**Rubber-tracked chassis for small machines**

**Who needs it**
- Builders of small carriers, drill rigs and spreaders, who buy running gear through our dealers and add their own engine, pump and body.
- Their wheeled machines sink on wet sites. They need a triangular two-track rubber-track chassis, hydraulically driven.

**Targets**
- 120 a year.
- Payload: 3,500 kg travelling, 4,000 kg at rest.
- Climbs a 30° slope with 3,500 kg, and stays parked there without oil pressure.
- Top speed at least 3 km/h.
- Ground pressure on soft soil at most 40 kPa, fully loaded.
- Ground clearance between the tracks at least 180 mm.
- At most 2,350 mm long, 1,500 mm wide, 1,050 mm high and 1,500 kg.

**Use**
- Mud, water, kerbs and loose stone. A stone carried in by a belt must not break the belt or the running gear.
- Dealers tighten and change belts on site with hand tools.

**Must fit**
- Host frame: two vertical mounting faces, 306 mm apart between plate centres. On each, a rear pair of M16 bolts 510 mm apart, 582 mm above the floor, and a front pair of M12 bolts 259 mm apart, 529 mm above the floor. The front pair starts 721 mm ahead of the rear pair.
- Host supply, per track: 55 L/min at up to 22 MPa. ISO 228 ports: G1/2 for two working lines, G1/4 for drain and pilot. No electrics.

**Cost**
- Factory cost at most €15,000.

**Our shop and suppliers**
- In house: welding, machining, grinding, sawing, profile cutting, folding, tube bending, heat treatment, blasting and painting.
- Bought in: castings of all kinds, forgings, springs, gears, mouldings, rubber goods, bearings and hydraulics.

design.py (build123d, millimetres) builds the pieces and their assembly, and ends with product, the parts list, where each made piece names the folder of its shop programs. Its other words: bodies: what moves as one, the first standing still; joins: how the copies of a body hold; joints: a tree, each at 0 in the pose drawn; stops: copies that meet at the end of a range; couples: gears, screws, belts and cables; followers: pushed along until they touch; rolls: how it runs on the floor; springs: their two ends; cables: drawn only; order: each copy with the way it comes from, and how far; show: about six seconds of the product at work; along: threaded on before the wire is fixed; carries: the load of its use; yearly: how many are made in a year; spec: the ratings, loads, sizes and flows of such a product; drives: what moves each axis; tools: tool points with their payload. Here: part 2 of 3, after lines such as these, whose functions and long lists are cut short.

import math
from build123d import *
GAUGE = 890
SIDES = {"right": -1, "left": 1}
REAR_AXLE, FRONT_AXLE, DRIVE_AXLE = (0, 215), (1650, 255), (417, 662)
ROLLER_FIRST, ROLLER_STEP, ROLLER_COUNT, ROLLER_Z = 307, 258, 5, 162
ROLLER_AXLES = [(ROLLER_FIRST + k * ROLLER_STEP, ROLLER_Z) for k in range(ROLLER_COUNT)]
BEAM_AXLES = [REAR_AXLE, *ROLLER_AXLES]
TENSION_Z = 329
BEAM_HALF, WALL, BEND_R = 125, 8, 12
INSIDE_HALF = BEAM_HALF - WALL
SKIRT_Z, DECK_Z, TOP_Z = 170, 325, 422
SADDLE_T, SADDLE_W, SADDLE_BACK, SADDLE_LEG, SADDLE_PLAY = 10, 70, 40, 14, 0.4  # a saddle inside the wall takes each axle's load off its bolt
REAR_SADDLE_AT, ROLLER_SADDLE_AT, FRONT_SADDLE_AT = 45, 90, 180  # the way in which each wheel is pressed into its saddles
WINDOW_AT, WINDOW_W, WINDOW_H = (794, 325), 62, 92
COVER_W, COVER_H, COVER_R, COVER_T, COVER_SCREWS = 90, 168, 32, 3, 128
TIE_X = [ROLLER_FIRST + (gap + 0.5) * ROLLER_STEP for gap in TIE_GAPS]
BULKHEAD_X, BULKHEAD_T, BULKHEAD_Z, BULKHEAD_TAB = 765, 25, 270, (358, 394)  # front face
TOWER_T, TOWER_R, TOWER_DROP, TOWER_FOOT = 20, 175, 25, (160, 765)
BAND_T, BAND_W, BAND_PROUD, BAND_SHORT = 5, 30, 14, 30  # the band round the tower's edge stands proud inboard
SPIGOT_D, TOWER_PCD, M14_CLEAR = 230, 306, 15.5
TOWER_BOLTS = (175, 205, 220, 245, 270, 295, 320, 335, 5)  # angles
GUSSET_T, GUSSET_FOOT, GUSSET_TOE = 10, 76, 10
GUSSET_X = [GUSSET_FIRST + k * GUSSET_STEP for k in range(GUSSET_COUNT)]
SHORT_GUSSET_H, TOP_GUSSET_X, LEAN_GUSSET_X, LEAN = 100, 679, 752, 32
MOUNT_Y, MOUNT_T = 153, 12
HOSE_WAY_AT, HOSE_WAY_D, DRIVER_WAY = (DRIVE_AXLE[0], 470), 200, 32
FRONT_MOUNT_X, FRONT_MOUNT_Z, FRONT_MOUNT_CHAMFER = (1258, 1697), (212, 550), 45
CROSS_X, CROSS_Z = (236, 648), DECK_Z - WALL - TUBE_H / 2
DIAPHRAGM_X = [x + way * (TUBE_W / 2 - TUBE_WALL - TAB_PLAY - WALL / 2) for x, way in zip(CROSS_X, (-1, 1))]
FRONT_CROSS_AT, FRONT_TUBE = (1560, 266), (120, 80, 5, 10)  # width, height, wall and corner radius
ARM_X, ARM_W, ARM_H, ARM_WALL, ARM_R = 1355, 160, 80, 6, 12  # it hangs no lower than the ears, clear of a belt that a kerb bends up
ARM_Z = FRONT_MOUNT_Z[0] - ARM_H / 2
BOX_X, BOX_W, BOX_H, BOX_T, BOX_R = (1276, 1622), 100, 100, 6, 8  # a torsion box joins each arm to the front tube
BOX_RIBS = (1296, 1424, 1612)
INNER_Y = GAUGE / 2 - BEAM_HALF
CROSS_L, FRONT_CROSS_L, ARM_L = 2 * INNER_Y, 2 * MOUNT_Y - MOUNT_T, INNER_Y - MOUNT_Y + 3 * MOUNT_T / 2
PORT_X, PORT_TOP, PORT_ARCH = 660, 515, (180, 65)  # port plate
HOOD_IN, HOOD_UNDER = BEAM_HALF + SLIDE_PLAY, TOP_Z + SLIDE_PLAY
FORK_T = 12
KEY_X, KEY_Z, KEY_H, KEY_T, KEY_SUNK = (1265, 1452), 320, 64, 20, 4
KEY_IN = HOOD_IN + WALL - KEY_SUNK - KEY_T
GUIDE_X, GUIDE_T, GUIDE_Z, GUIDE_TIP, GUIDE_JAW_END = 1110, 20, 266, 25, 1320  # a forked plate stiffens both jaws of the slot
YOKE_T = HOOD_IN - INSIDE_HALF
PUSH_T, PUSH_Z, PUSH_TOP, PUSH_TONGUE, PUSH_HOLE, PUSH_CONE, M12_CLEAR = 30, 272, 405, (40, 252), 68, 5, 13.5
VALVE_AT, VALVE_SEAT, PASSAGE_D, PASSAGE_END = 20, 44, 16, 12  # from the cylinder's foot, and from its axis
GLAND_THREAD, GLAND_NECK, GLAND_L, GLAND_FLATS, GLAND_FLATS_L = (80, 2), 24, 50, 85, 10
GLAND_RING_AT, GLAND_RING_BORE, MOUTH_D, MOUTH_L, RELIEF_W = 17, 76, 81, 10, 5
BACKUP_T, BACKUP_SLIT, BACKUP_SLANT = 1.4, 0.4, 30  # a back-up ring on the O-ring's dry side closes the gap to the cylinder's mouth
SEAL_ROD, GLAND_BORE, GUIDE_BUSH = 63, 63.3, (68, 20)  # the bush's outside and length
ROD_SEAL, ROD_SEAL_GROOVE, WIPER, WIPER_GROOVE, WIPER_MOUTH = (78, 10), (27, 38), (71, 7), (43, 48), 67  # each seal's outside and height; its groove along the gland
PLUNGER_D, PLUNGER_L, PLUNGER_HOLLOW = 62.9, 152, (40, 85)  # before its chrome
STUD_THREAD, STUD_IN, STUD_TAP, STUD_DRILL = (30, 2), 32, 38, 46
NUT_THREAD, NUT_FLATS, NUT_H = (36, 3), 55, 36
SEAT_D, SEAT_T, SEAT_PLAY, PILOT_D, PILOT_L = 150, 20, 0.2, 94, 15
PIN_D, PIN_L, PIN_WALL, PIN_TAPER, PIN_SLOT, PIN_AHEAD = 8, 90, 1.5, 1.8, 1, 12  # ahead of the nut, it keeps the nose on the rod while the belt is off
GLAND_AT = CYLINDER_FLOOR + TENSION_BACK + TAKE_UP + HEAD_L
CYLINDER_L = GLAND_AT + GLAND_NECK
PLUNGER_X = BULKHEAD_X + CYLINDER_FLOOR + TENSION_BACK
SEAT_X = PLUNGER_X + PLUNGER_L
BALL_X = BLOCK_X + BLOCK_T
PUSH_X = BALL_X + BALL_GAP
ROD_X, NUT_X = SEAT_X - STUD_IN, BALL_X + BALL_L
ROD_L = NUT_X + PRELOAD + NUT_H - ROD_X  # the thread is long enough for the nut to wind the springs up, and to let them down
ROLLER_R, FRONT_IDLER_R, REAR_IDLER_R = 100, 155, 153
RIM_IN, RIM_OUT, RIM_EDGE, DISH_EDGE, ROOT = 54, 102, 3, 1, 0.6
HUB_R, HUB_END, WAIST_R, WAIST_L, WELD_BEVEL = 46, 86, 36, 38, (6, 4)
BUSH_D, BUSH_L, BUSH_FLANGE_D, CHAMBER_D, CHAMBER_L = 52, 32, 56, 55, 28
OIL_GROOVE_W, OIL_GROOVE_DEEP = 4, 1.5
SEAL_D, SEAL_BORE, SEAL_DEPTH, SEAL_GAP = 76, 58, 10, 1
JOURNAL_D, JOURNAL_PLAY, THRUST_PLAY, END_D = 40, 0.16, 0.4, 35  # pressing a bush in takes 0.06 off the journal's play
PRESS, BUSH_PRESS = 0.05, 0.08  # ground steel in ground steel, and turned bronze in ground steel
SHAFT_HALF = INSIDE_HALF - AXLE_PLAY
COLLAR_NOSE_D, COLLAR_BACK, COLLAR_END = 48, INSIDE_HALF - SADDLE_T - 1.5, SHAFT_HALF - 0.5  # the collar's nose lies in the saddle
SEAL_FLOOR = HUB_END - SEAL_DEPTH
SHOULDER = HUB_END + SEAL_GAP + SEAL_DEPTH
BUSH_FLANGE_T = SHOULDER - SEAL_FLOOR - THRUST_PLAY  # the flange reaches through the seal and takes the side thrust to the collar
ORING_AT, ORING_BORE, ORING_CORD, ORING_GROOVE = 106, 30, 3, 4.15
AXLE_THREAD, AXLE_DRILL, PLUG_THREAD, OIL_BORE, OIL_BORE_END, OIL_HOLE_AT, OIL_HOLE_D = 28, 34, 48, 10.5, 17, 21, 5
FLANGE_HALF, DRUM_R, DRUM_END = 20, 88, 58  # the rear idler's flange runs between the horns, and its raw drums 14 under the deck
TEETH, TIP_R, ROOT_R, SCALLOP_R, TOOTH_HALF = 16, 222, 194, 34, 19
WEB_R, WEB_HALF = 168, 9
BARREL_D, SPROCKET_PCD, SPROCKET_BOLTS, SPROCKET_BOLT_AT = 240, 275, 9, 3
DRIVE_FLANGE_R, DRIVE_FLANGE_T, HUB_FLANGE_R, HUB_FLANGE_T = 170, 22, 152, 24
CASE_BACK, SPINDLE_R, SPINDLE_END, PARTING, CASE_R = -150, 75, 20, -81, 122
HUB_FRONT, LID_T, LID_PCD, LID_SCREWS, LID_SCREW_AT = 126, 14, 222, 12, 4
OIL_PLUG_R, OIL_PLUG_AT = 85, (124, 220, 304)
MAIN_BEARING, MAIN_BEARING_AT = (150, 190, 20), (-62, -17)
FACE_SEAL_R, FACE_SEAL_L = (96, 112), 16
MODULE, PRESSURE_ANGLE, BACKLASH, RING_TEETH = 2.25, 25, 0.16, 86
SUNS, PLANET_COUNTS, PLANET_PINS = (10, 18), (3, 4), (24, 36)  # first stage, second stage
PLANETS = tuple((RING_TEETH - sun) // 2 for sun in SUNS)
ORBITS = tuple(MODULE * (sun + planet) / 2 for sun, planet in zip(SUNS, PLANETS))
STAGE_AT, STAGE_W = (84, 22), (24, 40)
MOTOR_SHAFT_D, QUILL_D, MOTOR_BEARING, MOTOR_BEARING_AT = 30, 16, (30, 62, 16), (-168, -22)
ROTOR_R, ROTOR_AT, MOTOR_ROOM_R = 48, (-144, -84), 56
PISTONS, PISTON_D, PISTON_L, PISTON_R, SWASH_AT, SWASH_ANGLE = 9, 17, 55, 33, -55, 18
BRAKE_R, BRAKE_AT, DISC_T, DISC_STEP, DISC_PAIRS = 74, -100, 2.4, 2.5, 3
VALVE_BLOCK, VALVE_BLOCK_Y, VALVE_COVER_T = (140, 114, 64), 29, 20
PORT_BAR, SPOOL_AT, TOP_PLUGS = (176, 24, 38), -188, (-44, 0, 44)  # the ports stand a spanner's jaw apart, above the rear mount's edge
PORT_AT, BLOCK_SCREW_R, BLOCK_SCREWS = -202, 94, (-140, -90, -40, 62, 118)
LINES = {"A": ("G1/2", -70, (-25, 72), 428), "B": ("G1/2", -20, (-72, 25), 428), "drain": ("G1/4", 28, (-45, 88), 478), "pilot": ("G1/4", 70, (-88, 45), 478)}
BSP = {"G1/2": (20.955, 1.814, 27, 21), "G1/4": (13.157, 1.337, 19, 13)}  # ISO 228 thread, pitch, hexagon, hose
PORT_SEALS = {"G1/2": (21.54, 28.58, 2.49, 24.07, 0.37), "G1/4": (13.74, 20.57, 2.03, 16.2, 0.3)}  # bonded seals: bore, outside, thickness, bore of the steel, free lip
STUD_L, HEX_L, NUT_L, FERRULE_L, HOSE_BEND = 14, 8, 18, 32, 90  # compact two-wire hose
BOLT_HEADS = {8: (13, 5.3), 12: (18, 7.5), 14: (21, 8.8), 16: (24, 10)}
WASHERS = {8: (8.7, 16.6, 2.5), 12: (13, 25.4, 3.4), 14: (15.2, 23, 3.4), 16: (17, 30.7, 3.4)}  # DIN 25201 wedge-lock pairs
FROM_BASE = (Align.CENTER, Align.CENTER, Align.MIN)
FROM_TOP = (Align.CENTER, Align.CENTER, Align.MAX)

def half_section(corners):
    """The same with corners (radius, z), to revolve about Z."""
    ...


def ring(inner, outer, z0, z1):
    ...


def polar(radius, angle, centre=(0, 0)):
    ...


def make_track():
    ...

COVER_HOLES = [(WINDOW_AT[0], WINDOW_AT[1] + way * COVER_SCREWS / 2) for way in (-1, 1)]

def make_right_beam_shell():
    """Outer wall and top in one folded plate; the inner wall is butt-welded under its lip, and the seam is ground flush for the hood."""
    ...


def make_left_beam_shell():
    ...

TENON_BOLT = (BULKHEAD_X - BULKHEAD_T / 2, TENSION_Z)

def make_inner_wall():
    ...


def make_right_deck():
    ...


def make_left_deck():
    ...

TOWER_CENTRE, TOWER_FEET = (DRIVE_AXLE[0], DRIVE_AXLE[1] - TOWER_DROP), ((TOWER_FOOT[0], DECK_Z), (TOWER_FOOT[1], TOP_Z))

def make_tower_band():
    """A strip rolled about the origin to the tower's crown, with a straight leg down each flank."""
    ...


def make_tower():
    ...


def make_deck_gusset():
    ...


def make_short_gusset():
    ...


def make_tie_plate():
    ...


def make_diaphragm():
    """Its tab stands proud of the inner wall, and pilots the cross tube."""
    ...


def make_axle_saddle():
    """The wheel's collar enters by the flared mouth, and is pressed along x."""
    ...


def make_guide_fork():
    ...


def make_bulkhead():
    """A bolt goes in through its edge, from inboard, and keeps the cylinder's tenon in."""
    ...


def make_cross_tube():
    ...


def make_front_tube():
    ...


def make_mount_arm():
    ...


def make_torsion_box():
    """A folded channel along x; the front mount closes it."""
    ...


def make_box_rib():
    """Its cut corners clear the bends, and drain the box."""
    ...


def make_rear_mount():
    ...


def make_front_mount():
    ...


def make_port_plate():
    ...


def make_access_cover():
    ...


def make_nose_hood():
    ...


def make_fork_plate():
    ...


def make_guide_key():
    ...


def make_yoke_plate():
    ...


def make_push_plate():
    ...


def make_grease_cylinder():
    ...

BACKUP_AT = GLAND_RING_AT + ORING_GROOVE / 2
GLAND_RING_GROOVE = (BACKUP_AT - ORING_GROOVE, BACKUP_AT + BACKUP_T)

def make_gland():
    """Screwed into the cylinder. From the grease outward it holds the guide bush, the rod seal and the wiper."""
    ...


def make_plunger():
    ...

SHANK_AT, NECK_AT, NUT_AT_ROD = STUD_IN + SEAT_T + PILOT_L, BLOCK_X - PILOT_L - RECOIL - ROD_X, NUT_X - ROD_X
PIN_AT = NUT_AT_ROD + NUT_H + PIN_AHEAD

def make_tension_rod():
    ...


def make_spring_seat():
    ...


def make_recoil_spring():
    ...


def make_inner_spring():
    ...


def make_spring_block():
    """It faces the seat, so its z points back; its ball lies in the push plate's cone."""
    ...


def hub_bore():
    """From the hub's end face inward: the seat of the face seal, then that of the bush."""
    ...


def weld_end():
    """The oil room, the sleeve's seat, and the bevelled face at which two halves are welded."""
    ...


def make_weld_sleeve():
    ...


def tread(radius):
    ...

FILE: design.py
def dish_edge(dish):
    """The chamfer where the turned side of a rim meets the raw dish."""
    (r, z), (next_r, next_z, _) = dish[:2]
    return [(r + DISH_EDGE, z), (r - DISH_EDGE * (r - next_r) / (z - next_z), z - DISH_EDGE)]


ROLLER_FLANK = [(HUB_R - 3, WAIST_L), (HUB_R - 2, 47, 8)]  # as forged
ROLLER_DISH = [(ROLLER_R - 8, RIM_OUT), (ROLLER_R - 13, 62, 8), (HUB_R + 3, 58, 6), (HUB_R, HUB_END)]
IDLER_FLANK = [(HUB_R - 3.6, WAIST_L), (HUB_R - 3, RIM_IN, 8)]  # as cast
IDLER_DISH = [(FRONT_IDLER_R - 10, RIM_OUT), (FRONT_IDLER_R - 12, 64, 8), (HUB_R + 1, 66, 6), (HUB_R, HUB_END)]
REAR_IDLER_SIDE = [(REAR_IDLER_R - 13, FLANGE_HALF), (REAR_IDLER_R - 16, 6, 6), (DRUM_R + 2, 6, 6), (DRUM_R, DRUM_END, 3), (DRUM_R - 8, DRUM_END, 3), (DRUM_R - 10, 7, 8), (HUB_R + 2, 8, 8), (HUB_R, HUB_END)]


def make_roller_half():
    with BuildPart() as half:
        revolve(half_section([*hub_bore(), *weld_end(), *ROLLER_FLANK, *tread(ROLLER_R), *dish_edge(ROLLER_DISH), *ROLLER_DISH[1:]]), Axis.Z)
    return half.part


def make_front_idler_half():
    with BuildPart() as half:
        revolve(half_section([*hub_bore(), *weld_end(), *IDLER_FLANK, *tread(FRONT_IDLER_R), *dish_edge(IDLER_DISH), *IDLER_DISH[1:]]), Axis.Z)
    return half.part


def both_sides(corners):
    return [*corners, *[(c[0], -c[1], *c[2:]) for c in reversed(corners)]]


def make_rear_idler():
    rim = [(REAR_IDLER_R, FLANGE_HALF - RIM_EDGE), (REAR_IDLER_R - RIM_EDGE, FLANGE_HALF)]
    with BuildPart() as idler:
        revolve(half_section(both_sides([*rim, *REAR_IDLER_SIDE, *hub_bore()])), Axis.Z)
    return idler.part


def shaft_outside():
    """From the journal to one end, which takes the collar."""
    journal, end = (JOURNAL_D - JOURNAL_PLAY) / 2, (END_D + PRESS) / 2
    return [(journal, SHOULDER - 1), (journal - 0.5, SHOULDER), (end, SHOULDER, ROOT), (end, SHAFT_HALF - 2), (end - 1, SHAFT_HALF)]


def make_wheel_shaft():
    with BuildPart() as shaft:
        revolve(half_section(both_sides([*shaft_outside(), (0, SHAFT_HALF)])), Axis.Z)
        for way in (-1, 1):
            revolve(ring(ORING_BORE / 2, END_D, way * ORING_AT - ORING_GROOVE / 2, way * ORING_AT + ORING_GROOVE / 2), Axis.Z, mode=Mode.SUBTRACT)
        with Locations(Pos(Z=SHAFT_HALF), Pos(Z=-SHAFT_HALF) * Rot(180, 0, 0)):
            Hole(8, AXLE_THREAD)  # M16
            Hole(7, AXLE_DRILL)
        with Locations((0, 0, SHAFT_HALF)):
            Hole(6, PLUG_THREAD)  # M12 x 1.5, for the oil plug
            Hole(OIL_BORE / 2, SHAFT_HALF - OIL_BORE_END)
        with Locations(Plane.YZ.offset(JOURNAL_D / 2).location * Pos(0, OIL_HOLE_AT)):
            Hole(OIL_HOLE_D / 2, JOURNAL_D / 2)
    return shaft.part


def bush_outside():
    seat, flange = (BUSH_D + BUSH_PRESS) / 2, BUSH_FLANGE_D / 2
    return [(seat - 0.7, -BUSH_L), (seat, 2 - BUSH_L), (seat, 0), (flange, 0), (flange, BUSH_FLANGE_T - 0.5), (flange - 0.5, BUSH_FLANGE_T)]


def make_bush():
    bore = JOURNAL_D / 2
    with BuildPart() as bush:
        revolve(half_section([*bush_outside(), (bore + 0.5, BUSH_FLANGE_T), (bore, BUSH_FLANGE_T - 0.5), (bore, 1 - BUSH_L), (bore + 1, -BUSH_L)]), Axis.Z)
        Box(JOURNAL_D + 2 * OIL_GROOVE_DEEP, OIL_GROOVE_W, 4 * BUSH_L, mode=Mode.SUBTRACT)  # the oil runs along the bore
        with Locations((0, 0, BUSH_FLANGE_T)):  # and over the thrust face to the face seal
            Box(2 * BUSH_FLANGE_D, OIL_GROOVE_W, OIL_GROOVE_DEEP, align=FROM_TOP, mode=Mode.SUBTRACT)
    return bush.part


def collar_outside():
    face, nose = HUB_END + SEAL_GAP, COLLAR_NOSE_D / 2
    return [(HUB_R - 1, face), (HUB_R, face + 1), (HUB_R, SHOULDER + 2), (nose + 6, COLLAR_BACK), (nose, COLLAR_BACK, 1), (nose, COLLAR_END - 1), (nose - 1, COLLAR_END)]


def collar_inside():
    face, seal, bore = HUB_END + SEAL_GAP, SEAL_D / 2, END_D / 2
    return [(seal + 1, face), (seal, face + 1), (seal, SHOULDER), (bore + 0.7, SHOULDER), (bore, SHOULDER + 2), (bore, COLLAR_END)]


def make_end_collar():
    with BuildPart() as collar:
        revolve(half_section([*collar_outside(), *reversed(collar_inside())]), Axis.Z)
    return collar.part


def face_seal(bore, housing, length):
    """One lapped ring of a floating face seal, with the rubber ring that carries it; its face is z = 0."""
    wide = housing - bore
    with BuildPart() as seal:
        revolve(half_section([(bore, 0), (housing - 1.5, 0), (housing - 1.5, 2), (bore + wide / 2, 2.5), (housing + PRESS / 2, 0.4 * length), (housing + PRESS / 2, 0.8 * length),
                              (housing - 2, length), (bore + wide / 2, length), (bore + wide / 4, 0.8 * length), (bore, 0.8 * length)]), Axis.Z)
    return seal.part


def make_wheel_seal():
    return face_seal(SEAL_BORE / 2, SEAL_D / 2, SEAL_DEPTH + SEAL_GAP / 2)


# ================================================================ sprocket
def sprocket_teeth(grow=0):
    with BuildSketch() as teeth:
        Circle(TIP_R + grow)
        with PolarLocations(ROOT_R + SCALLOP_R, TEETH, 180 / TEETH):
            Circle(SCALLOP_R - grow, mode=Mode.SUBTRACT)
        fillet(teeth.vertices(), 6 + grow)
    return teeth.sketch


SPROCKET_HOLES = [polar(SPROCKET_PCD / 2, SPROCKET_BOLT_AT + 360 * k / SPROCKET_BOLTS) for k in range(SPROCKET_BOLTS)]
TOOTH_DRAFT = 1


def sprocket_blank(web, bore):
    """The drafted teeth, and the web inside them."""
    with BuildPart() as blank:
        for way in (-1, 1):
            loft([sprocket_teeth(), Pos(Z=way * TOOTH_HALF) * sprocket_teeth(-TOOTH_DRAFT)], ruled=True)
        recess = [(WEB_R + 4, TOOTH_HALF + 1), (WEB_R, web, 4), (bore + 1, web), (bore, 0)]
        revolve(half_section([(0, TOOTH_HALF + 1), *recess, *[(c[0], -c[1], *c[2:]) for c in reversed(recess[:-1])], (0, -TOOTH_HALF - 1)]), Axis.Z, mode=Mode.SUBTRACT)
    return blank.part


SPOT_R, SPOT_ROOT = HUB_FLANGE_R + 6, 1.5


def make_sprocket():
    with BuildPart() as sprocket:
        add(sprocket_blank(WEB_HALF + 2, BARREL_D / 2 - 3))
        for way in (-1, 1):  # the faces for the drive's flange and for the bolts
            revolve(half_section([(0, way * WEB_HALF), (SPOT_R, way * WEB_HALF, SPOT_ROOT), (SPOT_R, way * TOOTH_HALF), (0, way * TOOTH_HALF)]), Axis.Z, mode=Mode.SUBTRACT)
        Hole(BARREL_D / 2)
        chamfer(sprocket.edges().filter_by(GeomType.CIRCLE).filter_by(lambda e: abs(e.radius - BARREL_D / 2) < 0.1), 1)
        with Locations(*SPROCKET_HOLES):
            Hole(M14_CLEAR / 2)
    return sprocket.part


# ================================================================ travel drive, bought complete: z points outboard, y up
# Its splines, the pistons' slippers, the planets' needles and the spools in the valve block are drawn plain
def gear(teeth, dedendum=1.05, addendum=0.8, play=BACKLASH):
    """Stub involute teeth; one points along x."""
    pitch, angle = MODULE * teeth / 2, math.radians(PRESSURE_ANGLE)
    base, root, tip = pitch * math.cos(angle), pitch - dedendum * MODULE, pitch + addendum * MODULE

    def flank(radius, centre, way):
        roll = math.acos(min(1, base / radius))
        return polar(radius, centre + way * math.degrees(math.pi / (2 * teeth) - play / (2 * pitch) + math.tan(angle) - angle - math.tan(roll) + roll))

    edges = []
    for centre in (360 * k / teeth for k in range(teeth)):
        edges += [Edge.make_three_point_arc(*[flank(r, centre, way) for r in (root, pitch, tip)]) for way in (-1, 1)]
        edges += [Edge.make_line(flank(tip, centre, -1), flank(tip, centre, 1)), Edge.make_line(flank(root, centre, 1), flank(root, centre + 360 / teeth, -1))]
    face = Face(Wire(edges))
    return face if face.normal_at().Z > 0 else -face


def hexagon(across_flats, z=0):
    with BuildSketch(Plane.XY.offset(z)) as face:
        RegularPolygon(across_flats / 2, 6, major_radius=False)
    return face.sketch


DRIVE_HOLES = [polar(TOWER_PCD / 2, angle) for angle in TOWER_BOLTS]
LID_HOLES = [polar(LID_PCD / 2, LID_SCREW_AT + 360 * k / LID_SCREWS) for k in range(LID_SCREWS)]
SEAL_SEATS = (PARTING - FACE_SEAL_L, PARTING + FACE_SEAL_L)
NUT_AT = MAIN_BEARING_AT[1] + MAIN_BEARING[2]
PORT_FACE = VALVE_BLOCK_Y - VALVE_BLOCK[1] / 2
PORTS = [(size, u) for size, u, _, _ in LINES.values()]
CARRIER_AT = STAGE_AT[1] + STAGE_W[1] + 10


def make_drive_spindle():
    flange, spigot, bearing = DRIVE_FLANGE_T - BEAM_HALF, SPIGOT_D / 2 - 0.04, MOTOR_BEARING_AT[1]
    outside = [(spigot - 1, CASE_BACK), (spigot, CASE_BACK + 1), (spigot, -BEAM_HALF), (DRIVE_FLANGE_R, -BEAM_HALF), (DRIVE_FLANGE_R, flange), (CASE_R, flange, 4), (CASE_R, PARTING - 1),
               (FACE_SEAL_R[1], PARTING - 1), (FACE_SEAL_R[1], SEAL_SEATS[0]), (SPINDLE_R + 8, SEAL_SEATS[0]), (SPINDLE_R + 8, MAIN_BEARING_AT[0]), (SPINDLE_R, MAIN_BEARING_AT[0]), (SPINDLE_R, SPINDLE_END)]
    inside = [(MOTOR_SHAFT_D / 2 + 1, SPINDLE_END), (MOTOR_SHAFT_D / 2 + 1, bearing + MOTOR_BEARING[2]), (MOTOR_BEARING[1] / 2, bearing + MOTOR_BEARING[2]), (MOTOR_BEARING[1] / 2, bearing),
              (MOTOR_ROOM_R, bearing), (MOTOR_ROOM_R, BRAKE_AT), (BRAKE_R, BRAKE_AT), (BRAKE_R, CASE_BACK)]
    with BuildPart() as spindle:
        revolve(half_section([*outside, *inside]), Axis.Z)
        with BuildSketch(Plane.XY.offset(-BEAM_HALF)):  # the flange follows the tower's crown
            Circle(DRIVE_FLANGE_R + 1)
            with Locations((0, -TOWER_DROP)):
                Circle(TOWER_R - 3, mode=Mode.SUBTRACT)
        extrude(amount=DRIVE_FLANGE_T, mode=Mode.SUBTRACT)
        with BuildSketch(Plane.XY.offset(CASE_BACK)):  # cored pockets between the screws of the valve block
            for start, end in zip(BLOCK_SCREWS, (*BLOCK_SCREWS[1:], BLOCK_SCREWS[0] + 360)):
                SlotArc(Edge.make_circle(BLOCK_SCREW_R, start_angle=start + 17, end_angle=end - 17), 26)
        extrude(amount=SEAL_SEATS[0] - CASE_BACK - 8, mode=Mode.SUBTRACT)
        revolve(ring(MOTOR_SHAFT_D / 2, MOTOR_ROOM_R, bearing + MOTOR_BEARING[2] + 4, SPINDLE_END - 10), Axis.Z, mode=Mode.SUBTRACT)
        with Locations(*[(u, v, flange) for u, v in DRIVE_HOLES]):
            Hole(7, DRIVE_FLANGE_T)  # M14
        with Locations((0, 0, SPINDLE_END)), PolarLocations(ORBITS[1], PLANET_COUNTS[1]):  # posts of the second planets
            Cylinder(PLANET_PINS[1] / 2 + 4, STAGE_AT[1] - SPINDLE_END - 0.2, align=FROM_BASE)
            Cylinder(PLANET_PINS[1] / 2, STAGE_AT[1] - SPINDLE_END + STAGE_W[1] + 0.2, align=FROM_BASE)
    return spindle.part


def make_drive_hub():
    barrel, seat, flange = BARREL_D / 2 - 0.04, MAIN_BEARING[1] / 2, -WEB_HALF - HUB_FLANGE_T
    rear, front = MAIN_BEARING_AT[0] + MAIN_BEARING[2], MAIN_BEARING_AT[1]
    outside = [(CASE_R, PARTING + 1), (CASE_R, flange, 4), (HUB_FLANGE_R, flange), (HUB_FLANGE_R, -WEB_HALF), (barrel, -WEB_HALF), (barrel, TOOTH_HALF), (barrel - 1, TOOTH_HALF + 2), (barrel - 1, HUB_FRONT)]
    inside = [(seat, HUB_FRONT), (seat, SPINDLE_END), (seat + 12, SPINDLE_END), (seat + 12, NUT_AT), (seat, NUT_AT), (seat, front), (seat - 7, front), (seat - 7, rear), (seat, rear), (seat, SEAL_SEATS[1]), (FACE_SEAL_R[1], SEAL_SEATS[1]), (FACE_SEAL_R[1], PARTING + 1)]
    with BuildPart() as hub:
        revolve(half_section([*outside, *inside]), Axis.Z)
        extrude(Pos(Z=SPINDLE_END) * Rot(Z=180 / RING_TEETH) * gear(RING_TEETH, 0.85, 1.05, -BACKLASH), HUB_FRONT - SPINDLE_END, mode=Mode.SUBTRACT)  # the ring gear
        with Locations(*[(u, v, -WEB_HALF) for u, v in SPROCKET_HOLES]):
            Hole(7, HUB_FLANGE_T)  # M14
        with Locations(*[(u, v, HUB_FRONT) for u, v in LID_HOLES]):
            Hole(4, 18)  # M8
    return hub.part


def make_drive_cover():
    with BuildPart() as cover:
        Cylinder(BARREL_D / 2 - 1, LID_T, align=FROM_BASE)
        chamfer(cover.edges().filter_by(GeomType.CIRCLE).sort_by(Axis.Z)[-1], 1.5)
        with Locations(*[(u, v, LID_T) for u, v in LID_HOLES]):
            CounterBoreHole(4.5, 10, 8)
        with Locations(*[(*polar(OIL_PLUG_R, angle), LID_T) for angle in OIL_PLUG_AT]):  # fill, level and drain
            CounterBoreHole(8, 13, 4)
    return cover.part


def make_cover_screw():
    with BuildPart() as screw:
        Cylinder(4, 20, align=FROM_TOP)
        Cylinder(6.5, 8, align=FROM_BASE)
        chamfer(screw.edges().sort_by(Axis.Z)[-1], 0.8)
        extrude(hexagon(6, 8), -4.5, mode=Mode.SUBTRACT)
    return screw.part


def make_cover_plug():
    with BuildPart() as plug:
        Cylinder(8, 10, align=FROM_TOP)
        Cylinder(11.5, 3.5, align=FROM_BASE)
        extrude(hexagon(8, 3.5), -7, mode=Mode.SUBTRACT)
    return plug.part


def make_valve_block():
    """The motor's end cover, with the counterbalance spool, relief valves, speed valve and ports."""
    (width, height, depth), back = VALVE_BLOCK, CASE_BACK - VALVE_COVER_T
    with BuildPart() as block:
        with Locations((0, 0, CASE_BACK)):
            Cylinder(SPIGOT_D / 2 - 4, VALVE_COVER_T, align=FROM_TOP)
        fillet(block.edges().filter_by(GeomType.CIRCLE).sort_by(Axis.Z)[0], 8)
        with BuildSketch(Plane.XY.offset(CASE_BACK)):
            with Locations((0, VALVE_BLOCK_Y)):
                RectangleRounded(width, height, 6)
        extrude(amount=-depth)
        with Locations((0, PORT_FACE + PORT_BAR[1] / 2, PORT_AT)):
            Box(*PORT_BAR)
        for y, d, length in ((0, 40, 186), (56, 30, 164)):  # spool and relief valves, under their caps
            with Locations(Pos(0, y, SPOOL_AT) * Rot(0, 90, 0)):
                Cylinder(d / 2, length)
                Cylinder(d / 2 - 6, length + 16)
        with Locations((0, VALVE_BLOCK_Y + height / 2 + 6, CASE_BACK)):  # speed valve
            Cylinder(17, VALVE_COVER_T + 18, align=FROM_TOP)
        for u, v, z in ((0, VALVE_BLOCK_Y + height / 2 + 6, back - 18), (-26, 38, CASE_BACK - depth), (26, 38, CASE_BACK - depth)):  # gauge plugs
            with Locations((u, v, z)):
                Cylinder(9, 3, align=FROM_TOP)
            extrude(Pos(u, v) * hexagon(6, z - 3), 5, mode=Mode.SUBTRACT)
        for u in TOP_PLUGS:  # the upper ports, plugged
            top = Pos(u, VALVE_BLOCK_Y + height / 2, PORT_AT) * Rot(-90, 0, 0)
            with Locations(top):
                Cylinder(11, 3, align=FROM_BASE)
            extrude(top * hexagon(8, 3), -6, mode=Mode.SUBTRACT)
        for u, v in (polar(BLOCK_SCREW_R, angle) for angle in BLOCK_SCREWS):  # its screws
            with Locations((u, v, back)):
                Cylinder(9, 8, align=FROM_TOP)
            extrude(Pos(u, v) * hexagon(10, back - 8), 6, mode=Mode.SUBTRACT)
        revolve(ring(0, MOTOR_BEARING[1] / 2, MOTOR_BEARING_AT[0], CASE_BACK), Axis.Z, mode=Mode.SUBTRACT)
        for size, u in PORTS:
            with Locations(Pos(u, PORT_FACE, PORT_AT) * Rot(90, 0, 0)):
                Hole(BSP[size][0] / 2, STUD_L + 4)
    return block.part


def bearing_ring(sizes, outer):
    """The inner ring of a ball bearing, or its outer ring with the balls."""
    bore, outside, width = sizes
    middle, ball = (bore + outside) / 4, 0.15 * (outside - bore)
    with BuildPart() as part:
        revolve(ring(middle + 0.6 * ball, outside / 2, 0, width) if outer else ring(bore / 2, middle - 0.6 * ball, 0, width), Axis.Z)
        with Locations((0, 0, width / 2)):
            if outer:
                with PolarLocations(middle, int(1.6 * middle / ball)):
                    Sphere(ball)
            else:
                Torus(middle, ball + 0.05, mode=Mode.SUBTRACT)
    return part.part


def turned(*corners):
    with BuildPart() as part:
        revolve(half_section(corners), Axis.Z)
    return part.part


def washer(bore, outside, thickness):
    return turned((bore / 2, 0), (outside / 2, 0), (outside / 2, thickness), (bore / 2, thickness))


def make_ring_nut():
    with BuildPart() as nut:
        add(washer(2 * SPINDLE_R, 2 * SPINDLE_R + 16, 13))
        with PolarLocations(SPINDLE_R + 8, 6):
            Box(7, 12, 13, align=FROM_BASE, mode=Mode.SUBTRACT)
    return nut.part


def make_motor_shaft():
    with BuildPart() as motor_shaft:
        with Locations((0, 0, MOTOR_BEARING_AT[0] + 1)):
            Cylinder(MOTOR_SHAFT_D / 2, SPINDLE_END - MOTOR_BEARING_AT[0] - 1, align=FROM_BASE)
        with Locations((0, 0, SPINDLE_END)):
            Cylinder(QUILL_D / 2, HUB_FRONT - SPINDLE_END - 0.3, align=FROM_BASE)
        extrude(Pos(Z=STAGE_AT[0] - 1) * gear(SUNS[0]), STAGE_W[0] + 2)  # the first sun
    return motor_shaft.part


def make_cylinder_barrel():
    with BuildPart() as barrel:
        revolve(ring(MOTOR_SHAFT_D / 2, ROTOR_R, *ROTOR_AT), Axis.Z)
        with Locations((0, 0, ROTOR_AT[1])), PolarLocations(PISTON_R, PISTONS):
            Hole(PISTON_D / 2 + 0.02, ROTOR_AT[1] - ROTOR_AT[0] - 9)
            Hole(4)
    return barrel.part


def make_piston():
    """Its ball end is centred on the origin."""
    r = PISTON_D / 2
    with BuildPart() as piston:
        with BuildSketch(Plane.XZ):
            Circle(r)
            Rectangle(r, r, align=Align.MIN, mode=Mode.INTERSECT)
            Rectangle(r, PISTON_L, align=(Align.MIN, Align.MAX))
        revolve(axis=Axis.Z)
    return piston.part


def make_swash_plate():
    with BuildPart() as swash:
        revolve(ring(MOTOR_SHAFT_D / 2 + 3, MOTOR_ROOM_R, ROTOR_AT[1], MOTOR_BEARING_AT[1]), Axis.Z)
        split(bisect_by=Plane((0, 0, SWASH_AT), z_dir=(0, -math.sin(math.radians(SWASH_ANGLE)), math.cos(math.radians(SWASH_ANGLE)))))
    return swash.part


def make_valve_plate():
    with BuildPart() as valve_plate:
        revolve(ring(MOTOR_SHAFT_D / 2 + 2, ROTOR_R - 2, CASE_BACK, ROTOR_AT[0] - 0.05), Axis.Z)
        with BuildSketch(Plane.XY.offset(CASE_BACK)):  # the two kidney ports
            for start in (-65, 115):
                SlotArc(Edge.make_circle(PISTON_R, start_angle=start, end_angle=start + 130), 8)
        extrude(amount=ROTOR_AT[0] - CASE_BACK, mode=Mode.SUBTRACT)
    return valve_plate.part


BRAKE_BACK = BRAKE_AT - (2 * DISC_PAIRS + 1) * DISC_STEP


def make_brake_piston():
    return turned((ROTOR_R + 3, BRAKE_BACK), (BRAKE_R, BRAKE_BACK), (BRAKE_R, CASE_BACK + 8), (ROTOR_R + 3, CASE_BACK + 8))


def make_brake_spring():
    return turned((ROTOR_R + 4, CASE_BACK + 8), (ROTOR_R + 4, CASE_BACK + 4), (BRAKE_R - 2, CASE_BACK), (BRAKE_R - 2, CASE_BACK + 4))


def planet(stage):
    with BuildPart() as wheel:
        extrude(gear(PLANETS[stage]), STAGE_W[stage])
        Hole(PLANET_PINS[stage] / 2 + 0.03)
    return wheel.part


def make_planet_carrier():
    """Carries the first planets, and is the sun of the second."""
    with BuildPart() as carrier:
        extrude(Pos(Z=SPINDLE_END + 0.3) * gear(SUNS[1]), CARRIER_AT - SPINDLE_END)
        revolve(ring(0, ORBITS[0] + 20, CARRIER_AT, STAGE_AT[0] - 2), Axis.Z)
        Hole(QUILL_D / 2 + 0.05)
        with Locations((0, 0, CARRIER_AT)), PolarLocations(ORBITS[0], PLANET_COUNTS[0]):
            Cylinder(PLANET_PINS[0] / 2 + 4, STAGE_AT[0] - CARRIER_AT - 0.2, align=FROM_BASE)
            Cylinder(PLANET_PINS[0] / 2, STAGE_AT[0] - CARRIER_AT + STAGE_W[0] + 0.2, align=FROM_BASE)
    return carrier.part


def planet_keeper(stage):
    """The ring that ties a stage's pins together and keeps its planets on."""
    return washer(2 * (ORBITS[stage] - 24), 2 * (ORBITS[stage] + 22), 7)


# ================================================================ standard parts
def hex_bolt(d, length):  # ISO 4017
    flats, head = BOLT_HEADS[d]
    with BuildPart() as bolt:
        extrude(hexagon(flats), head)
        revolve(half_section([(0, 0), (flats / 2, 0), (flats * 0.6, flats * 0.08), (flats * 0.6, head - flats * 0.08), (flats / 2, head), (0, head)]), Axis.Z, mode=Mode.INTERSECT)
        revolve(half_section([(0, 0), (d / 2, 0), (d / 2, 0.6 - length), (d / 2 - 0.6, -length), (0, -length)]), Axis.Z)
    return bolt.part


def socket_plug(d, length, key):  # DIN 906
    with BuildPart() as plug:
        Cylinder(d / 2, length, align=FROM_TOP)
        chamfer(plug.edges().sort_by(Axis.Z)[0], 0.6)
        extrude(hexagon(key), -5, mode=Mode.SUBTRACT)
    return plug.part


def make_spring_nut():  # DIN 985
    with BuildPart() as nut:
        extrude(hexagon(NUT_FLATS), 0.8 * NUT_H)
        Cylinder(NUT_FLATS / 2 - 1, NUT_H, align=FROM_BASE)
        chamfer(nut.edges().sort_by(Axis.Z)[-1], 2)
        Hole(NUT_THREAD[0] / 2)
    return nut.part


def make_nose_pin():  # ISO 8752
    with BuildPart() as pin:
        Cylinder(PIN_D / 2, PIN_L)
        chamfer(pin.edges().filter_by(GeomType.CIRCLE), PIN_TAPER, PIN_WALL / 2)
        Hole(PIN_D / 2 - PIN_WALL)
        with Locations((PIN_D / 2, 0)):
            Box(PIN_D, PIN_SLOT, PIN_L, mode=Mode.SUBTRACT)
    return pin.part


def make_o_ring(bore):
    with BuildPart() as o_ring:
        Torus((bore + ORING_CORD) / 2, ORING_CORD / 2)
    return o_ring.part


def make_backup_ring():  # ISO 3601-4, type T2
    """Cut through at a slant, so that it springs open over the gland's thread."""
    with BuildPart() as backup:
        revolve(ring(GLAND_RING_BORE / 2, MOUTH_D / 2, 0, BACKUP_T), Axis.Z)
        with Locations(Pos(MOUTH_D / 2, 0, BACKUP_T / 2) * Rot(X=BACKUP_SLANT)):
            Box(MOUTH_D / 2, MOUTH_D / 2, BACKUP_SLIT, mode=Mode.SUBTRACT)
    return backup.part

def make_rod_seal():
    """U-cup; its lips open to +z, toward the grease."""
    r, g, h = SEAL_ROD / 2, ROD_SEAL[0] / 2, ROD_SEAL[1]
    return turned(((r + g) / 2, h - 4), (r + 2, h), (r + 0.7, h), (r - 0.9, h - 2), (r + 0.2, h - 6), (r + 0.2, 0), (g - 0.2, 0), (g - 0.2, h - 6), (g + 0.8, h - 2), (g - 0.7, h), (g - 2, h))


def make_rod_wiper():
    """Its lip points to +z, toward the dirt."""
    r, g, foot = SEAL_ROD / 2, WIPER[0] / 2, WIPER_GROOVE[1] - WIPER_GROOVE[0]
    return turned((r + 0.8, 0), (g + 0.1, 0), (g + 0.1, foot), (WIPER_MOUTH / 2 - 0.1, foot), (r + 0.6, WIPER[1]), (r - 0.7, WIPER[1]), (r + 0.8, foot - 2))


def make_grease_valve():
    with BuildPart() as valve:
        Cylinder(7, 12, align=FROM_TOP)
        Cylinder(11, 3, align=FROM_BASE)  # with its bonded seal
        extrude(hexagon(19, 3), 42)
        revolve(half_section([(0, 45), (4.5, 45), (4.5, 50), (2.4, 52), (2.4, 54), (3.25, 56, 1), (2.2, 59), (0, 59)]), Axis.Z)  # DIN 71412 nipple
        Hole(1)
    return valve.part


def make_relief_valve():
    """It vents through its end; its poppet and spring are drawn plain."""
    with BuildPart() as valve:
        Cylinder(7, 12, align=FROM_TOP)
        Cylinder(11, 3, align=FROM_BASE)  # with its bonded seal
        extrude(hexagon(19, 3), 27)  # no longer, so that it passes into the beam with the tensioner
        Hole(1.5)
    return valve.part


def hose_end(size, stud):
    """A crimped hose fitting that ends in a male stud, or in a swivel nut. The hose leaves along +z."""
    # A swivel nut seals on the union's 60 degree cone (BS 5200), which is drawn flat
    thread, _, flats, hose = BSP[size]
    with BuildPart() as end:
        extrude(hexagon(flats), NUT_L)
        with Locations((0, 0, NUT_L)):
            Cylinder(hose / 2 + 2, FERRULE_L, align=FROM_BASE)
        chamfer(end.edges().sort_by(Axis.Z)[-1], 1)
        if stud:
            Cylinder(thread / 2, STUD_L, align=FROM_TOP)
        else:
            Cylinder(thread / 2, STUD_L, align=FROM_BASE, mode=Mode.SUBTRACT)
        Hole(hose / 4)
    return end.part


def bonded_seal(size):
    """Its steel ring, and the rubber lip inside it."""
    bore, outside, t, web, lip = PORT_SEALS[size]
    r, w = bore / 2, web / 2 - 0.01
    face = [(r, 0.3 * t), (r + (w - r) / 4, -lip), (r + (w - r) / 2, -lip), (w, 0)]
    return washer(web, outside, t), turned(*face, *[(u, t - z) for u, z in reversed(face)])


UNION_L = WALL + HEX_L + STUD_L + 4


def bulkhead_union(size):
    """Its hexagon lies on z = 0; the long thread goes through the plate, to the host's hose."""
    thread, _, flats, hose = BSP[size]
    with BuildPart() as union:
        extrude(hexagon(flats), HEX_L)
        with Locations((0, 0, -UNION_L)):
            Cylinder(thread / 2, UNION_L + HEX_L + STUD_L + 2, align=FROM_BASE)
        Hole(hose / 4)
    return union.part


def union_nut(size):
    thread, _, flats, _ = BSP[size]
    with BuildPart() as nut:
        extrude(hexagon(flats), HEX_L)
        Hole(thread / 2)
    return nut.part


def make_edge_guard():
    r, half = HOSE_WAY_D / 2, MOUNT_T / 2
    return turned((r - 4, -half - 3, 2), (r + 8, -half - 3), (r + 8, -half), (r, -half), (r, half), (r + 8, half), (r + 8, half + 3), (r - 4, half + 3, 2))


# ================================================================ places
def upright(y):
    """For a plate that stands along the chassis."""
    return Plane.XZ.offset(-y).location


def athwart(x, y, z=0, turn=1):
    """For what stands across the chassis or runs along it: z points forward."""
    return Plane((x, y, z), x_dir=(0, turn, 0), z_dir=(1, 0, 0)).location


def across(x, side):
    """For a web in a side beam: its tab points inboard."""
    return Pos(x, side * GAUGE / 2) * Rot(Z=90 + 90 * side) * athwart(0, 0)


def axle(side, at, way):
    """On a track's centre plane; z points along way * y."""
    return Plane((at[0], side * GAUGE / 2, at[1]), x_dir=(-way, 0, 0), z_dir=(0, way, 0)).location


def gusset_place(side, x, y, z, lean=0):
    return Pos(x, side * y, z) * Rot(0, -lean, 0) * Plane((0, 0, 0), x_dir=(0, side, 0), z_dir=(side, 0, 0)).location


def planet_place(stage, k):
    angle = 360 * k / PLANET_COUNTS[stage]
    return Pos(*polar(ORBITS[stage], angle), STAGE_AT[stage]) * Rot(Z=angle + 180 + (180 + angle * SUNS[stage]) / PLANETS[stage])


def piston_place(k):
    (u, v), tilt = polar(PISTON_R, 360 * k / PISTONS), math.radians(SWASH_ANGLE)
    return Pos(u, v, SWASH_AT + v * math.tan(tilt) - PISTON_D / 2 / math.cos(tilt))


def hose_ends(side, line):
    """Where a hose's stud stands on its seal at the valve block, and its union on the port plate."""
    size, u, pair, z = LINES[line]
    return axle(side, DRIVE_AXLE, side) * Pos(u, PORT_FACE - PORT_SEALS[size][2], PORT_AT) * Rot(90, 0, 0), Pos(PORT_X - WALL / 2, pair[side > 0], z) * Rot(0, -90, 0)


TRACK_Y = [side * GAUGE / 2 for side in SIDES.values()]
WHEEL_NAMES = ["rear idler", *[f"roller {k + 1}" for k in range(ROLLER_COUNT)], "front idler"]
WHEEL_AXLES = [*BEAM_AXLES, FRONT_AXLE]
SADDLES_AT = [REAR_SADDLE_AT, *[ROLLER_SADDLE_AT] * ROLLER_COUNT, FRONT_SADDLE_AT]
FLIP = Rot(180, 0, 0)

if __name__ == "__main__":
    sides = SIDES.values()
    top_gussets = [gusset_place(side, x, INNER_Y, TOP_Z + GUSSET_T / 2 * math.sin(math.radians(lean)), lean) for side in sides for x, lean in ((TOP_GUSSET_X, 0), (LEAN_GUSSET_X, LEAN))]
    box_y, box_z = MOUNT_Y + MOUNT_T / 2, FRONT_MOUNT_Z[0] + BOX_H / 2
    drives = [axle(side, DRIVE_AXLE, side) for side in sides]
    wheel_ends = [axle(side, at, way) for side in sides for at in WHEEL_AXLES for way in (-1, 1)]
    saddles = [upright(y + way * (INSIDE_HALF - SADDLE_T / 2)) * Pos(at) * Rot(Z=angle) for y in TRACK_Y for at, angle in zip(WHEEL_AXLES, SADDLES_AT) for way in (-1, 1)]
    beam_bolts = [axle(side, at, way) * Pos(Z=BEAM_HALF) for side in sides for at in BEAM_AXLES for way in (-1, 1)]
    nose_bolts = [axle(side, FRONT_AXLE, way) * Pos(Z=HOOD_IN + WALL + FORK_T) for side in sides for way in (-1, 1)]
    drive_bolts = [drive * Pos(u, v, -BEAM_HALF - TOWER_T) * FLIP for drive in drives for u, v in DRIVE_HOLES]
    sprocket_bolts = [drive * Pos(u, v, WEB_HALF) for drive in drives for u, v in SPROCKET_HOLES]
    tenon_bolts = [axle(side, TENON_BOLT, -side) * Pos(Z=BEAM_HALF) for side in sides]
    cover_bolts = [axle(side, hole, side) * Pos(Z=BEAM_HALF + COVER_T) for side in sides for hole in COVER_HOLES]
    cylinders = [athwart(BULKHEAD_X, side * GAUGE / 2, TENSION_Z, side) for side in sides]
    glands = [place * Pos(Z=GLAND_AT) for place in cylinders]
    working, small = [[hose_ends(side, line) for side in sides for line in LINES if LINES[line][0] == size] for size in BSP]

    track, inner_wall, tower, deck_gusset, short_gusset = make_track(), make_inner_wall(), make_tower(), make_deck_gusset(), make_short_gusset()
    tie_plate, bulkhead, cross_tube, mount_arm, rear_mount, front_mount = make_tie_plate(), make_bulkhead(), make_cross_tube(), make_mount_arm(), make_rear_mount(), make_front_mount()
    diaphragm, guide_fork, torsion_box, box_rib, yoke_plate = make_diaphragm(), make_guide_fork(), make_torsion_box(), make_box_rib(), make_yoke_plate()
    access_cover, hood, fork_plate, guide_key, push_plate = make_access_cover(), make_nose_hood(), make_fork_plate(), make_guide_key(), make_push_plate()
    cylinder, rod, seat, spring, block = make_grease_cylinder(), make_tension_rod(), make_spring_seat(), make_recoil_spring(), make_spring_block()
    gland, plunger, inner_spring, tower_band, saddle = make_gland(), make_plunger(), make_inner_spring(), make_tower_band(), make_axle_saddle()
    roller_half, idler_half, rear_idler, wheel_shaft, sleeve = make_roller_half(), make_front_idler_half(), make_rear_idler(), make_wheel_shaft(), make_weld_sleeve()
    bush, collar, wheel_seal, o_ring, oil_plug, sprocket = make_bush(), make_end_collar(), make_wheel_seal(), make_o_ring(ORING_BORE), socket_plug(12, 10, 6), make_sprocket()
    spindle, hub, drive_cover, cover_screw, cover_plug, valve_block = make_drive_spindle(), make_drive_hub(), make_drive_cover(), make_cover_screw(), make_cover_plug(), make_valve_block()
    main_rings, motor_rings = [[bearing_ring(sizes, outer) for outer in (False, True)] for sizes in (MAIN_BEARING, MOTOR_BEARING)]
    drive_seal, ring_nut, motor_shaft, barrel, piston = face_seal(*FACE_SEAL_R, FACE_SEAL_L), make_ring_nut(), make_motor_shaft(), make_cylinder_barrel(), make_piston()
    swash_plate, valve_plate, brake_piston, brake_spring, carrier = make_swash_plate(), make_valve_plate(), make_brake_piston(), make_brake_spring(), make_planet_carrier()
    steel_disc, friction_disc = washer(2 * ROTOR_R + 4, 2 * BRAKE_R, DISC_T), washer(2 * ROTOR_R, 2 * BRAKE_R - 8, DISC_T)
    planets, keepers = [planet(stage) for stage in (0, 1)], [planet_keeper(stage) for stage in (0, 1)]
    spring_nut, nose_pin, rod_seal, rod_wiper, grease_valve, edge_guard = make_spring_nut(), make_nose_pin(), make_rod_seal(), make_rod_wiper(), make_grease_valve(), make_edge_guard()
    relief_valve, gland_ring, backup_ring, guide_bush = make_relief_valve(), make_o_ring(GLAND_RING_BORE), make_backup_ring(), washer(SEAL_ROD, GUIDE_BUSH[0] + BUSH_PRESS, GUIDE_BUSH[1])
    washers = {size: washer(*WASHERS[size]) for size in WASHERS}
    bolts = {(d, length): Pos(Z=WASHERS[d][2]) * hex_bolt(d, length) for d, length in ((16, 35), (16, 55), (14, 45), (12, 120), (8, 14))}
    fittings = {size: (hose_end(size, True), hose_end(size, False), bulkhead_union(size), union_nut(size), *bonded_seal(size)) for size in BSP}

    assembly = Compound(children=[
        Pos(Y=TRACK_Y[0]) * make_right_beam_shell(),  # Right beam shell-1
        Pos(Y=TRACK_Y[1]) * make_left_beam_shell(),  # Left beam shell-1
        Pos(Y=TRACK_Y[0]) * make_right_deck(),  # Right deck-1
        Pos(Y=TRACK_Y[1]) * make_left_deck(),  # Left deck-1
        *[upright(side * (INNER_Y + WALL / 2)) * inner_wall for side in sides],  # Inner wall
        *[upright(side * (INNER_Y - TOWER_T / 2)) * tower for side in sides],  # Tower
        *[upright(side * (INNER_Y - TOWER_T - BAND_PROUD + BAND_W / 2)) * Pos(TOWER_CENTRE) * tower_band for side in sides],  # Tower band
        *[gusset_place(side, x, INNER_Y, DECK_Z) * deck_gusset for side in sides for x in GUSSET_X],  # Deck gusset
        *[place * short_gusset for place in top_gussets],  # Short gusset
        *[across(x, side) * tie_plate for side in sides for x in TIE_X],  # Tie plate
        *[across(x, side) * diaphragm for side in sides for x in DIAPHRAGM_X],  # Diaphragm
        *[place * saddle for place in saddles],  # Axle saddle
        *[upright(y + way * (INSIDE_HALF - GUIDE_T / 2)) * guide_fork for y in TRACK_Y for way in (-1, 1)],  # Guide fork
        *[across(BULKHEAD_X - BULKHEAD_T / 2, side) * bulkhead for side in sides],  # Bulkhead
        *[Pos(x, 0, CROSS_Z) * upright(0) * cross_tube for x in CROSS_X],  # Cross tube
        *[upright(side * MOUNT_Y) * rear_mount for side in sides],  # Rear mount
        athwart(PORT_X, 0) * make_port_plate(),  # Port plate-1
        *[Pos(ARM_X, 0, ARM_Z) * upright(side * (INNER_Y - ARM_L / 2)) * mount_arm for side in sides],  # Mount arm
        *[upright(side * MOUNT_Y) * front_mount for side in sides],  # Front mount
        *[Pos(sum(BOX_X) / 2, side * box_y, box_z) * Rot(90 - 90 * side, 0, 0) * torsion_box for side in sides],  # Torsion box
        *[athwart(x, side * box_y, box_z, side) * box_rib for side in sides for x in BOX_RIBS],  # Box rib
        Pos(FRONT_CROSS_AT[0], 0, FRONT_CROSS_AT[1]) * upright(0) * make_front_tube(),  # Front tube-1
        *[axle(side, WINDOW_AT, side) * Pos(Z=BEAM_HALF + COVER_T / 2) * access_cover for side in sides],  # Access cover
        *[place * washers[8] for place in cover_bolts],  # Cover washer
        *[place * bolts[8, 14] for place in cover_bolts],  # Cover bolt
        *[Pos(Y=y) * hood for y in TRACK_Y],  # Nose hood
        *[upright(y + way * (HOOD_IN + WALL + FORK_T / 2)) * fork_plate for y in TRACK_Y for way in (-1, 1)],  # Fork plate
        *[upright(y + way * (KEY_IN + KEY_T / 2)) * guide_key for y in TRACK_Y for way in (-1, 1)],  # Guide key
        *[upright(y + way * (HOOD_IN - YOKE_T / 2)) * yoke_plate for y in TRACK_Y for way in (-1, 1)],  # Yoke plate
        *[athwart(PUSH_X + PUSH_T / 2, y) * push_plate for y in TRACK_Y],  # Push plate
        *[place * cylinder for place in cylinders],  # Grease cylinder
        *[place * gland for place in glands],  # Gland
        *[place * Pos(Z=GLAND_RING_AT) * gland_ring for place in glands],  # Gland ring
        *[place * Pos(Z=BACKUP_AT) * backup_ring for place in glands],  # Back-up ring
        *[place * guide_bush for place in glands],  # Guide bush
        *[place * Pos(Z=ROD_SEAL_GROOVE[1]) * FLIP * rod_seal for place in glands],  # Rod seal
        *[place * Pos(Z=WIPER_GROOVE[0]) * rod_wiper for place in glands],  # Rod wiper
        *[place * Pos(VALVE_SEAT, 0, VALVE_AT) * Rot(0, 90, 0) * grease_valve for place in cylinders],  # Grease valve
        *[place * Rot(Z=180) * Pos(VALVE_SEAT, 0, VALVE_AT) * Rot(0, 90, 0) * relief_valve for place in cylinders],  # Relief valve
        *[athwart(PLUNGER_X, y, TENSION_Z) * plunger for y in TRACK_Y],  # Plunger
        *[athwart(ROD_X, y, TENSION_Z) * rod for y in TRACK_Y],  # Tension rod
        *[athwart(SEAT_X, y, TENSION_Z) * seat for y in TRACK_Y],  # Spring seat
        *[athwart(SEAT_X + SEAT_T, y, TENSION_Z) * spring for y in TRACK_Y],  # Recoil spring
        *[athwart(SEAT_X + SEAT_T + PILOT_L, y, TENSION_Z) * inner_spring for y in TRACK_Y],  # Inner spring
        *[athwart(BALL_X, y, TENSION_Z) * FLIP * block for y in TRACK_Y],  # Spring block
        *[athwart(NUT_X, y, TENSION_Z) * spring_nut for y in TRACK_Y],  # Spring nut
        *[Pos(ROD_X + PIN_AT, y, TENSION_Z) * nose_pin for y in TRACK_Y],  # Nose pin
        *[place * washers[12] for place in tenon_bolts],  # Tensioner washer
        *[place * bolts[12, 120] for place in tenon_bolts],  # Tenon bolt
        *[axle(side, REAR_AXLE, side) * rear_idler for side in sides],  # Rear idler
        *[axle(side, at, way) * roller_half for side in sides for at in ROLLER_AXLES for way in (-1, 1)],  # Roller half
        *[axle(side, FRONT_AXLE, way) * idler_half for side in sides for way in (-1, 1)],  # Front idler half
        *[axle(side, at, side) * wheel_shaft for side in sides for at in WHEEL_AXLES],  # Wheel shaft
        *[axle(side, at, side) * sleeve for side in sides for at in WHEEL_AXLES[1:]],  # Weld sleeve
        *[place * Pos(Z=SEAL_FLOOR) * bush for place in wheel_ends],  # Bush
        *[place * collar for place in wheel_ends],  # End collar
        *[place * Pos(Z=ORING_AT) * o_ring for place in wheel_ends],  # O-ring
        *[place * Pos(Z=HUB_END + SEAL_GAP / 2) * FLIP * wheel_seal for place in wheel_ends],  # Shell seal
        *[place * Pos(Z=HUB_END + SEAL_GAP / 2) * wheel_seal for place in wheel_ends],  # Collar seal
        *[axle(side, at, side) * Pos(Z=SHAFT_HALF - AXLE_DRILL - 1) * oil_plug for side in sides for at in WHEEL_AXLES],  # Oil plug
        *[place * washers[16] for place in beam_bolts + nose_bolts],  # Axle washer
        *[place * bolts[16, 35] for place in beam_bolts],  # Axle bolt
        *[place * bolts[16, 55] for place in nose_bolts],  # Idler bolt
        *[drive * spindle for drive in drives],  # Drive spindle
        *[drive * valve_block for drive in drives],  # Valve block
        *[drive * hub for drive in drives],  # Drive hub
        *[drive * Pos(Z=HUB_FRONT) * drive_cover for drive in drives],  # Drive cover
        *[drive * Pos(u, v, HUB_FRONT + LID_T - 8) * cover_screw for drive in drives for u, v in LID_HOLES],  # Drive cover screw
        *[drive * Pos(*polar(OIL_PLUG_R, angle), HUB_FRONT + LID_T - 4) * cover_plug for drive in drives for angle in OIL_PLUG_AT],  # Drive plug
        *[drive * Pos(Z=z) * main_rings[0] for drive in drives for z in MAIN_BEARING_AT],  # Main bearing inner
        *[drive * Pos(Z=z) * main_rings[1] for drive in drives for z in MAIN_BEARING_AT],  # Main bearing outer
        *[drive * Pos(Z=NUT_AT) * ring_nut for drive in drives],  # Ring nut
        *[drive * Pos(Z=PARTING) * FLIP * drive_seal for drive in drives],  # Spindle seal
        *[drive * Pos(Z=PARTING) * drive_seal for drive in drives],  # Hub seal
        *[drive * motor_shaft for drive in drives],  # Motor shaft
        *[drive * Pos(Z=z) * motor_rings[0] for drive in drives for z in MOTOR_BEARING_AT],  # Motor bearing inner
        *[drive * Pos(Z=z) * motor_rings[1] for drive in drives for z in MOTOR_BEARING_AT],  # Motor bearing outer
        *[drive * barrel for drive in drives],  # Cylinder barrel
        *[drive * piston_place(k) * piston for drive in drives for k in range(PISTONS)],  # Piston
        *[drive * swash_plate for drive in drives],  # Swash plate
        *[drive * valve_plate for drive in drives],  # Valve plate
        *[drive * Pos(Z=BRAKE_BACK + 2 * k * DISC_STEP + (DISC_STEP - DISC_T) / 2) * steel_disc for drive in drives for k in range(DISC_PAIRS + 1)],  # Brake plate
        *[drive * Pos(Z=BRAKE_BACK + (2 * k + 1) * DISC_STEP + (DISC_STEP - DISC_T) / 2) * friction_disc for drive in drives for k in range(DISC_PAIRS)],  # Brake disc
        *[drive * brake_piston for drive in drives],  # Brake piston
        *[drive * brake_spring for drive in drives],  # Brake spring
        *[drive * carrier for drive in drives],  # Planet carrier
        *[drive * planet_place(0, k) * planets[0] for drive in drives for k in range(PLANET_COUNTS[0])],  # First planet
        *[drive * planet_place(1, k) * planets[1] for drive in drives for k in range(PLANET_COUNTS[1])],  # Second planet
        *[drive * Pos(Z=STAGE_AT[0] + STAGE_W[0] + 0.2) * keepers[0] for drive in drives],  # First keeper
        *[drive * Pos(Z=STAGE_AT[1] + STAGE_W[1] + 0.2) * keepers[1] for drive in drives],  # Second keeper
        *[drive * sprocket for drive in drives],  # Sprocket
        *[place * washers[14] for place in drive_bolts + sprocket_bolts],  # Drive washer
        *[place * bolts[14, 45] for place in drive_bolts + sprocket_bolts],  # Drive bolt
        *[Pos(HOSE_WAY_AT[0], 0, HOSE_WAY_AT[1]) * upright(side * MOUNT_Y) * edge_guard for side in sides],  # Edge guard
        *[port * FLIP * fittings["G1/2"][4] for port, _ in working],  # Large seal ring
        *[port * FLIP * fittings["G1/2"][5] for port, _ in working],  # Large seal lip
        *[port * fittings["G1/2"][0] for port, _ in working],  # Large hose stud
        *[union * Pos(Z=HEX_L + 2) * fittings["G1/2"][1] for _, union in working],  # Large hose end
        *[union * fittings["G1/2"][2] for _, union in working],  # Large union
        *[union * Pos(Z=-WALL - HEX_L) * fittings["G1/2"][3] for _, union in working],  # Large union nut
        *[port * FLIP * fittings["G1/4"][4] for port, _ in small],  # Small seal ring
        *[port * FLIP * fittings["G1/4"][5] for port, _ in small],  # Small seal lip
        *[port * fittings["G1/4"][0] for port, _ in small],  # Small hose stud
        *[union * Pos(Z=HEX_L + 2) * fittings["G1/4"][1] for _, union in small],  # Small hose end
        *[union * fittings["G1/4"][2] for _, union in small],  # Small union
        *[union * Pos(Z=-WALL - HEX_L) * fittings["G1/4"][3] for _, union in small],  # Small union nut
        *[Pos(Y=y) * track for y in TRACK_Y],  # Rubber track
    ])


# ================================================================ product
def copies(name, first, count=1):
    """The names of count copies, from the one with index first."""
    return [f"{name}-{first + k + 1}" for k in range(count)]


def own(i, *names, count=1):
    """The copies that belong to unit i, where each unit has count of them."""
    return [copy for name in names for copy in copies(name, i * count, count)]


def one(i, name):
    return copies(name, i)[0]


def made(name, material, finish):
    return {name: {"folder": name.lower().replace(" ", "_"), "material": material, "finish": finish}}


def thread(male, d, pitch, start, end):
    return {"male": male, "d": d, "pitch": pitch, "from": list(start), "to": list(end)}


def put(names, way=None, travel=0):
    names = [names] if isinstance(names, str) else list(names)
    return {"put": names, "from": list(way), "travel": travel} if way else {"put": names}


GREY, BLACK, YELLOW_ZINC = "#70757f paint", "#202124 paint", "#d2be7c zinc steel"
PLATE, ALLOY, C45 = "structural steel S355", "alloy steel 42CrMo4", "steel C45"
DRIVE = "hydraulic travel drive: nine-piston motor 43.7/22.7 mL, 22 MPa, spring brake, planetary reducer 54.5:1"
WHEEL_SEAL = "floating face seal 58 x 76 x 21, chilled iron and NBR"
UP, DOWN, FORWARD, BACK, LEFT, RIGHT = (0, 0, 1), (0, 0, -1), (1, 0, 0), (-1, 0, 0), (0, 1, 0), (0, -1, 0)

pieces = {}
for name in ("Right beam shell", "Left beam shell", "Right deck", "Left deck", "Inner wall", "Tower", "Deck gusset", "Short gusset", "Tie plate", "Diaphragm", "Guide fork", "Bulkhead", "Cross tube",
             "Rear mount", "Port plate", "Mount arm", "Front mount", "Torsion box", "Box rib", "Front tube", "Access cover", "Nose hood", "Fork plate", "Yoke plate", "Push plate",
             "Tower band", "Axle saddle"):
    pieces |= made(name, PLATE, GREY)
pieces |= made("Guide key", "wear steel 450 HB", GREY)
for name in ("Roller half", "Front idler half", "Rear idler", "Sprocket"):
    pieces |= made(name, ALLOY, BLACK)
for name in ("Grease cylinder", "Gland", "Tension rod", "Spring seat", "Spring block", "End collar"):
    pieces |= made(name, C45, BLACK)
pieces |= made("Wheel shaft", ALLOY, "steel") | made("Weld sleeve", PLATE, "steel") | made("Plunger", C45, "chrome") | made("Bush", "phosphor bronze", "bronze")
pieces |= made("Recoil spring", "spring steel", BLACK) | made("Inner spring", "spring steel", BLACK)
pieces["Grease cylinder"]["threads"] = [thread(False, *GLAND_THREAD, (0, 0, CYLINDER_L - MOUTH_L), (0, 0, GLAND_AT - 1))]
pieces["Gland"]["threads"] = [thread(True, *GLAND_THREAD, (0, 0, 0), (0, 0, GLAND_RING_GROOVE[0]))]
pieces["Plunger"]["threads"] = [thread(False, *STUD_THREAD, (0, 0, PLUNGER_L), (0, 0, PLUNGER_L - STUD_TAP))]
pieces["Tension rod"]["threads"] = [thread(True, *STUD_THREAD, (0, 0, 0), (0, 0, STUD_IN + 1)), thread(True, *NUT_THREAD, (0, 0, ROD_L), (0, 0, NUT_AT_ROD + RELIEF_W))]
# Tightening: M16 280 N m, M14 180, M12 110, M8 20, gland and rod 400 with thread locker; the faces that they clamp are left bare.
for name, size in {"Axle bolt": "ISO4017 M16x35 10.9", "Idler bolt": "ISO4017 M16x55 10.9", "Cover bolt": "ISO4017 M8x14 8.8"}.items():
    pieces[name] = {"bought": size, "finish": YELLOW_ZINC}
for name, size in {"Drive bolt": "ISO4017 M14x45 10.9", "Tenon bolt": "ISO4017 M12x120 10.9"}.items():
    pieces[name] = {"bought": size, "finish": "zinc steel"}
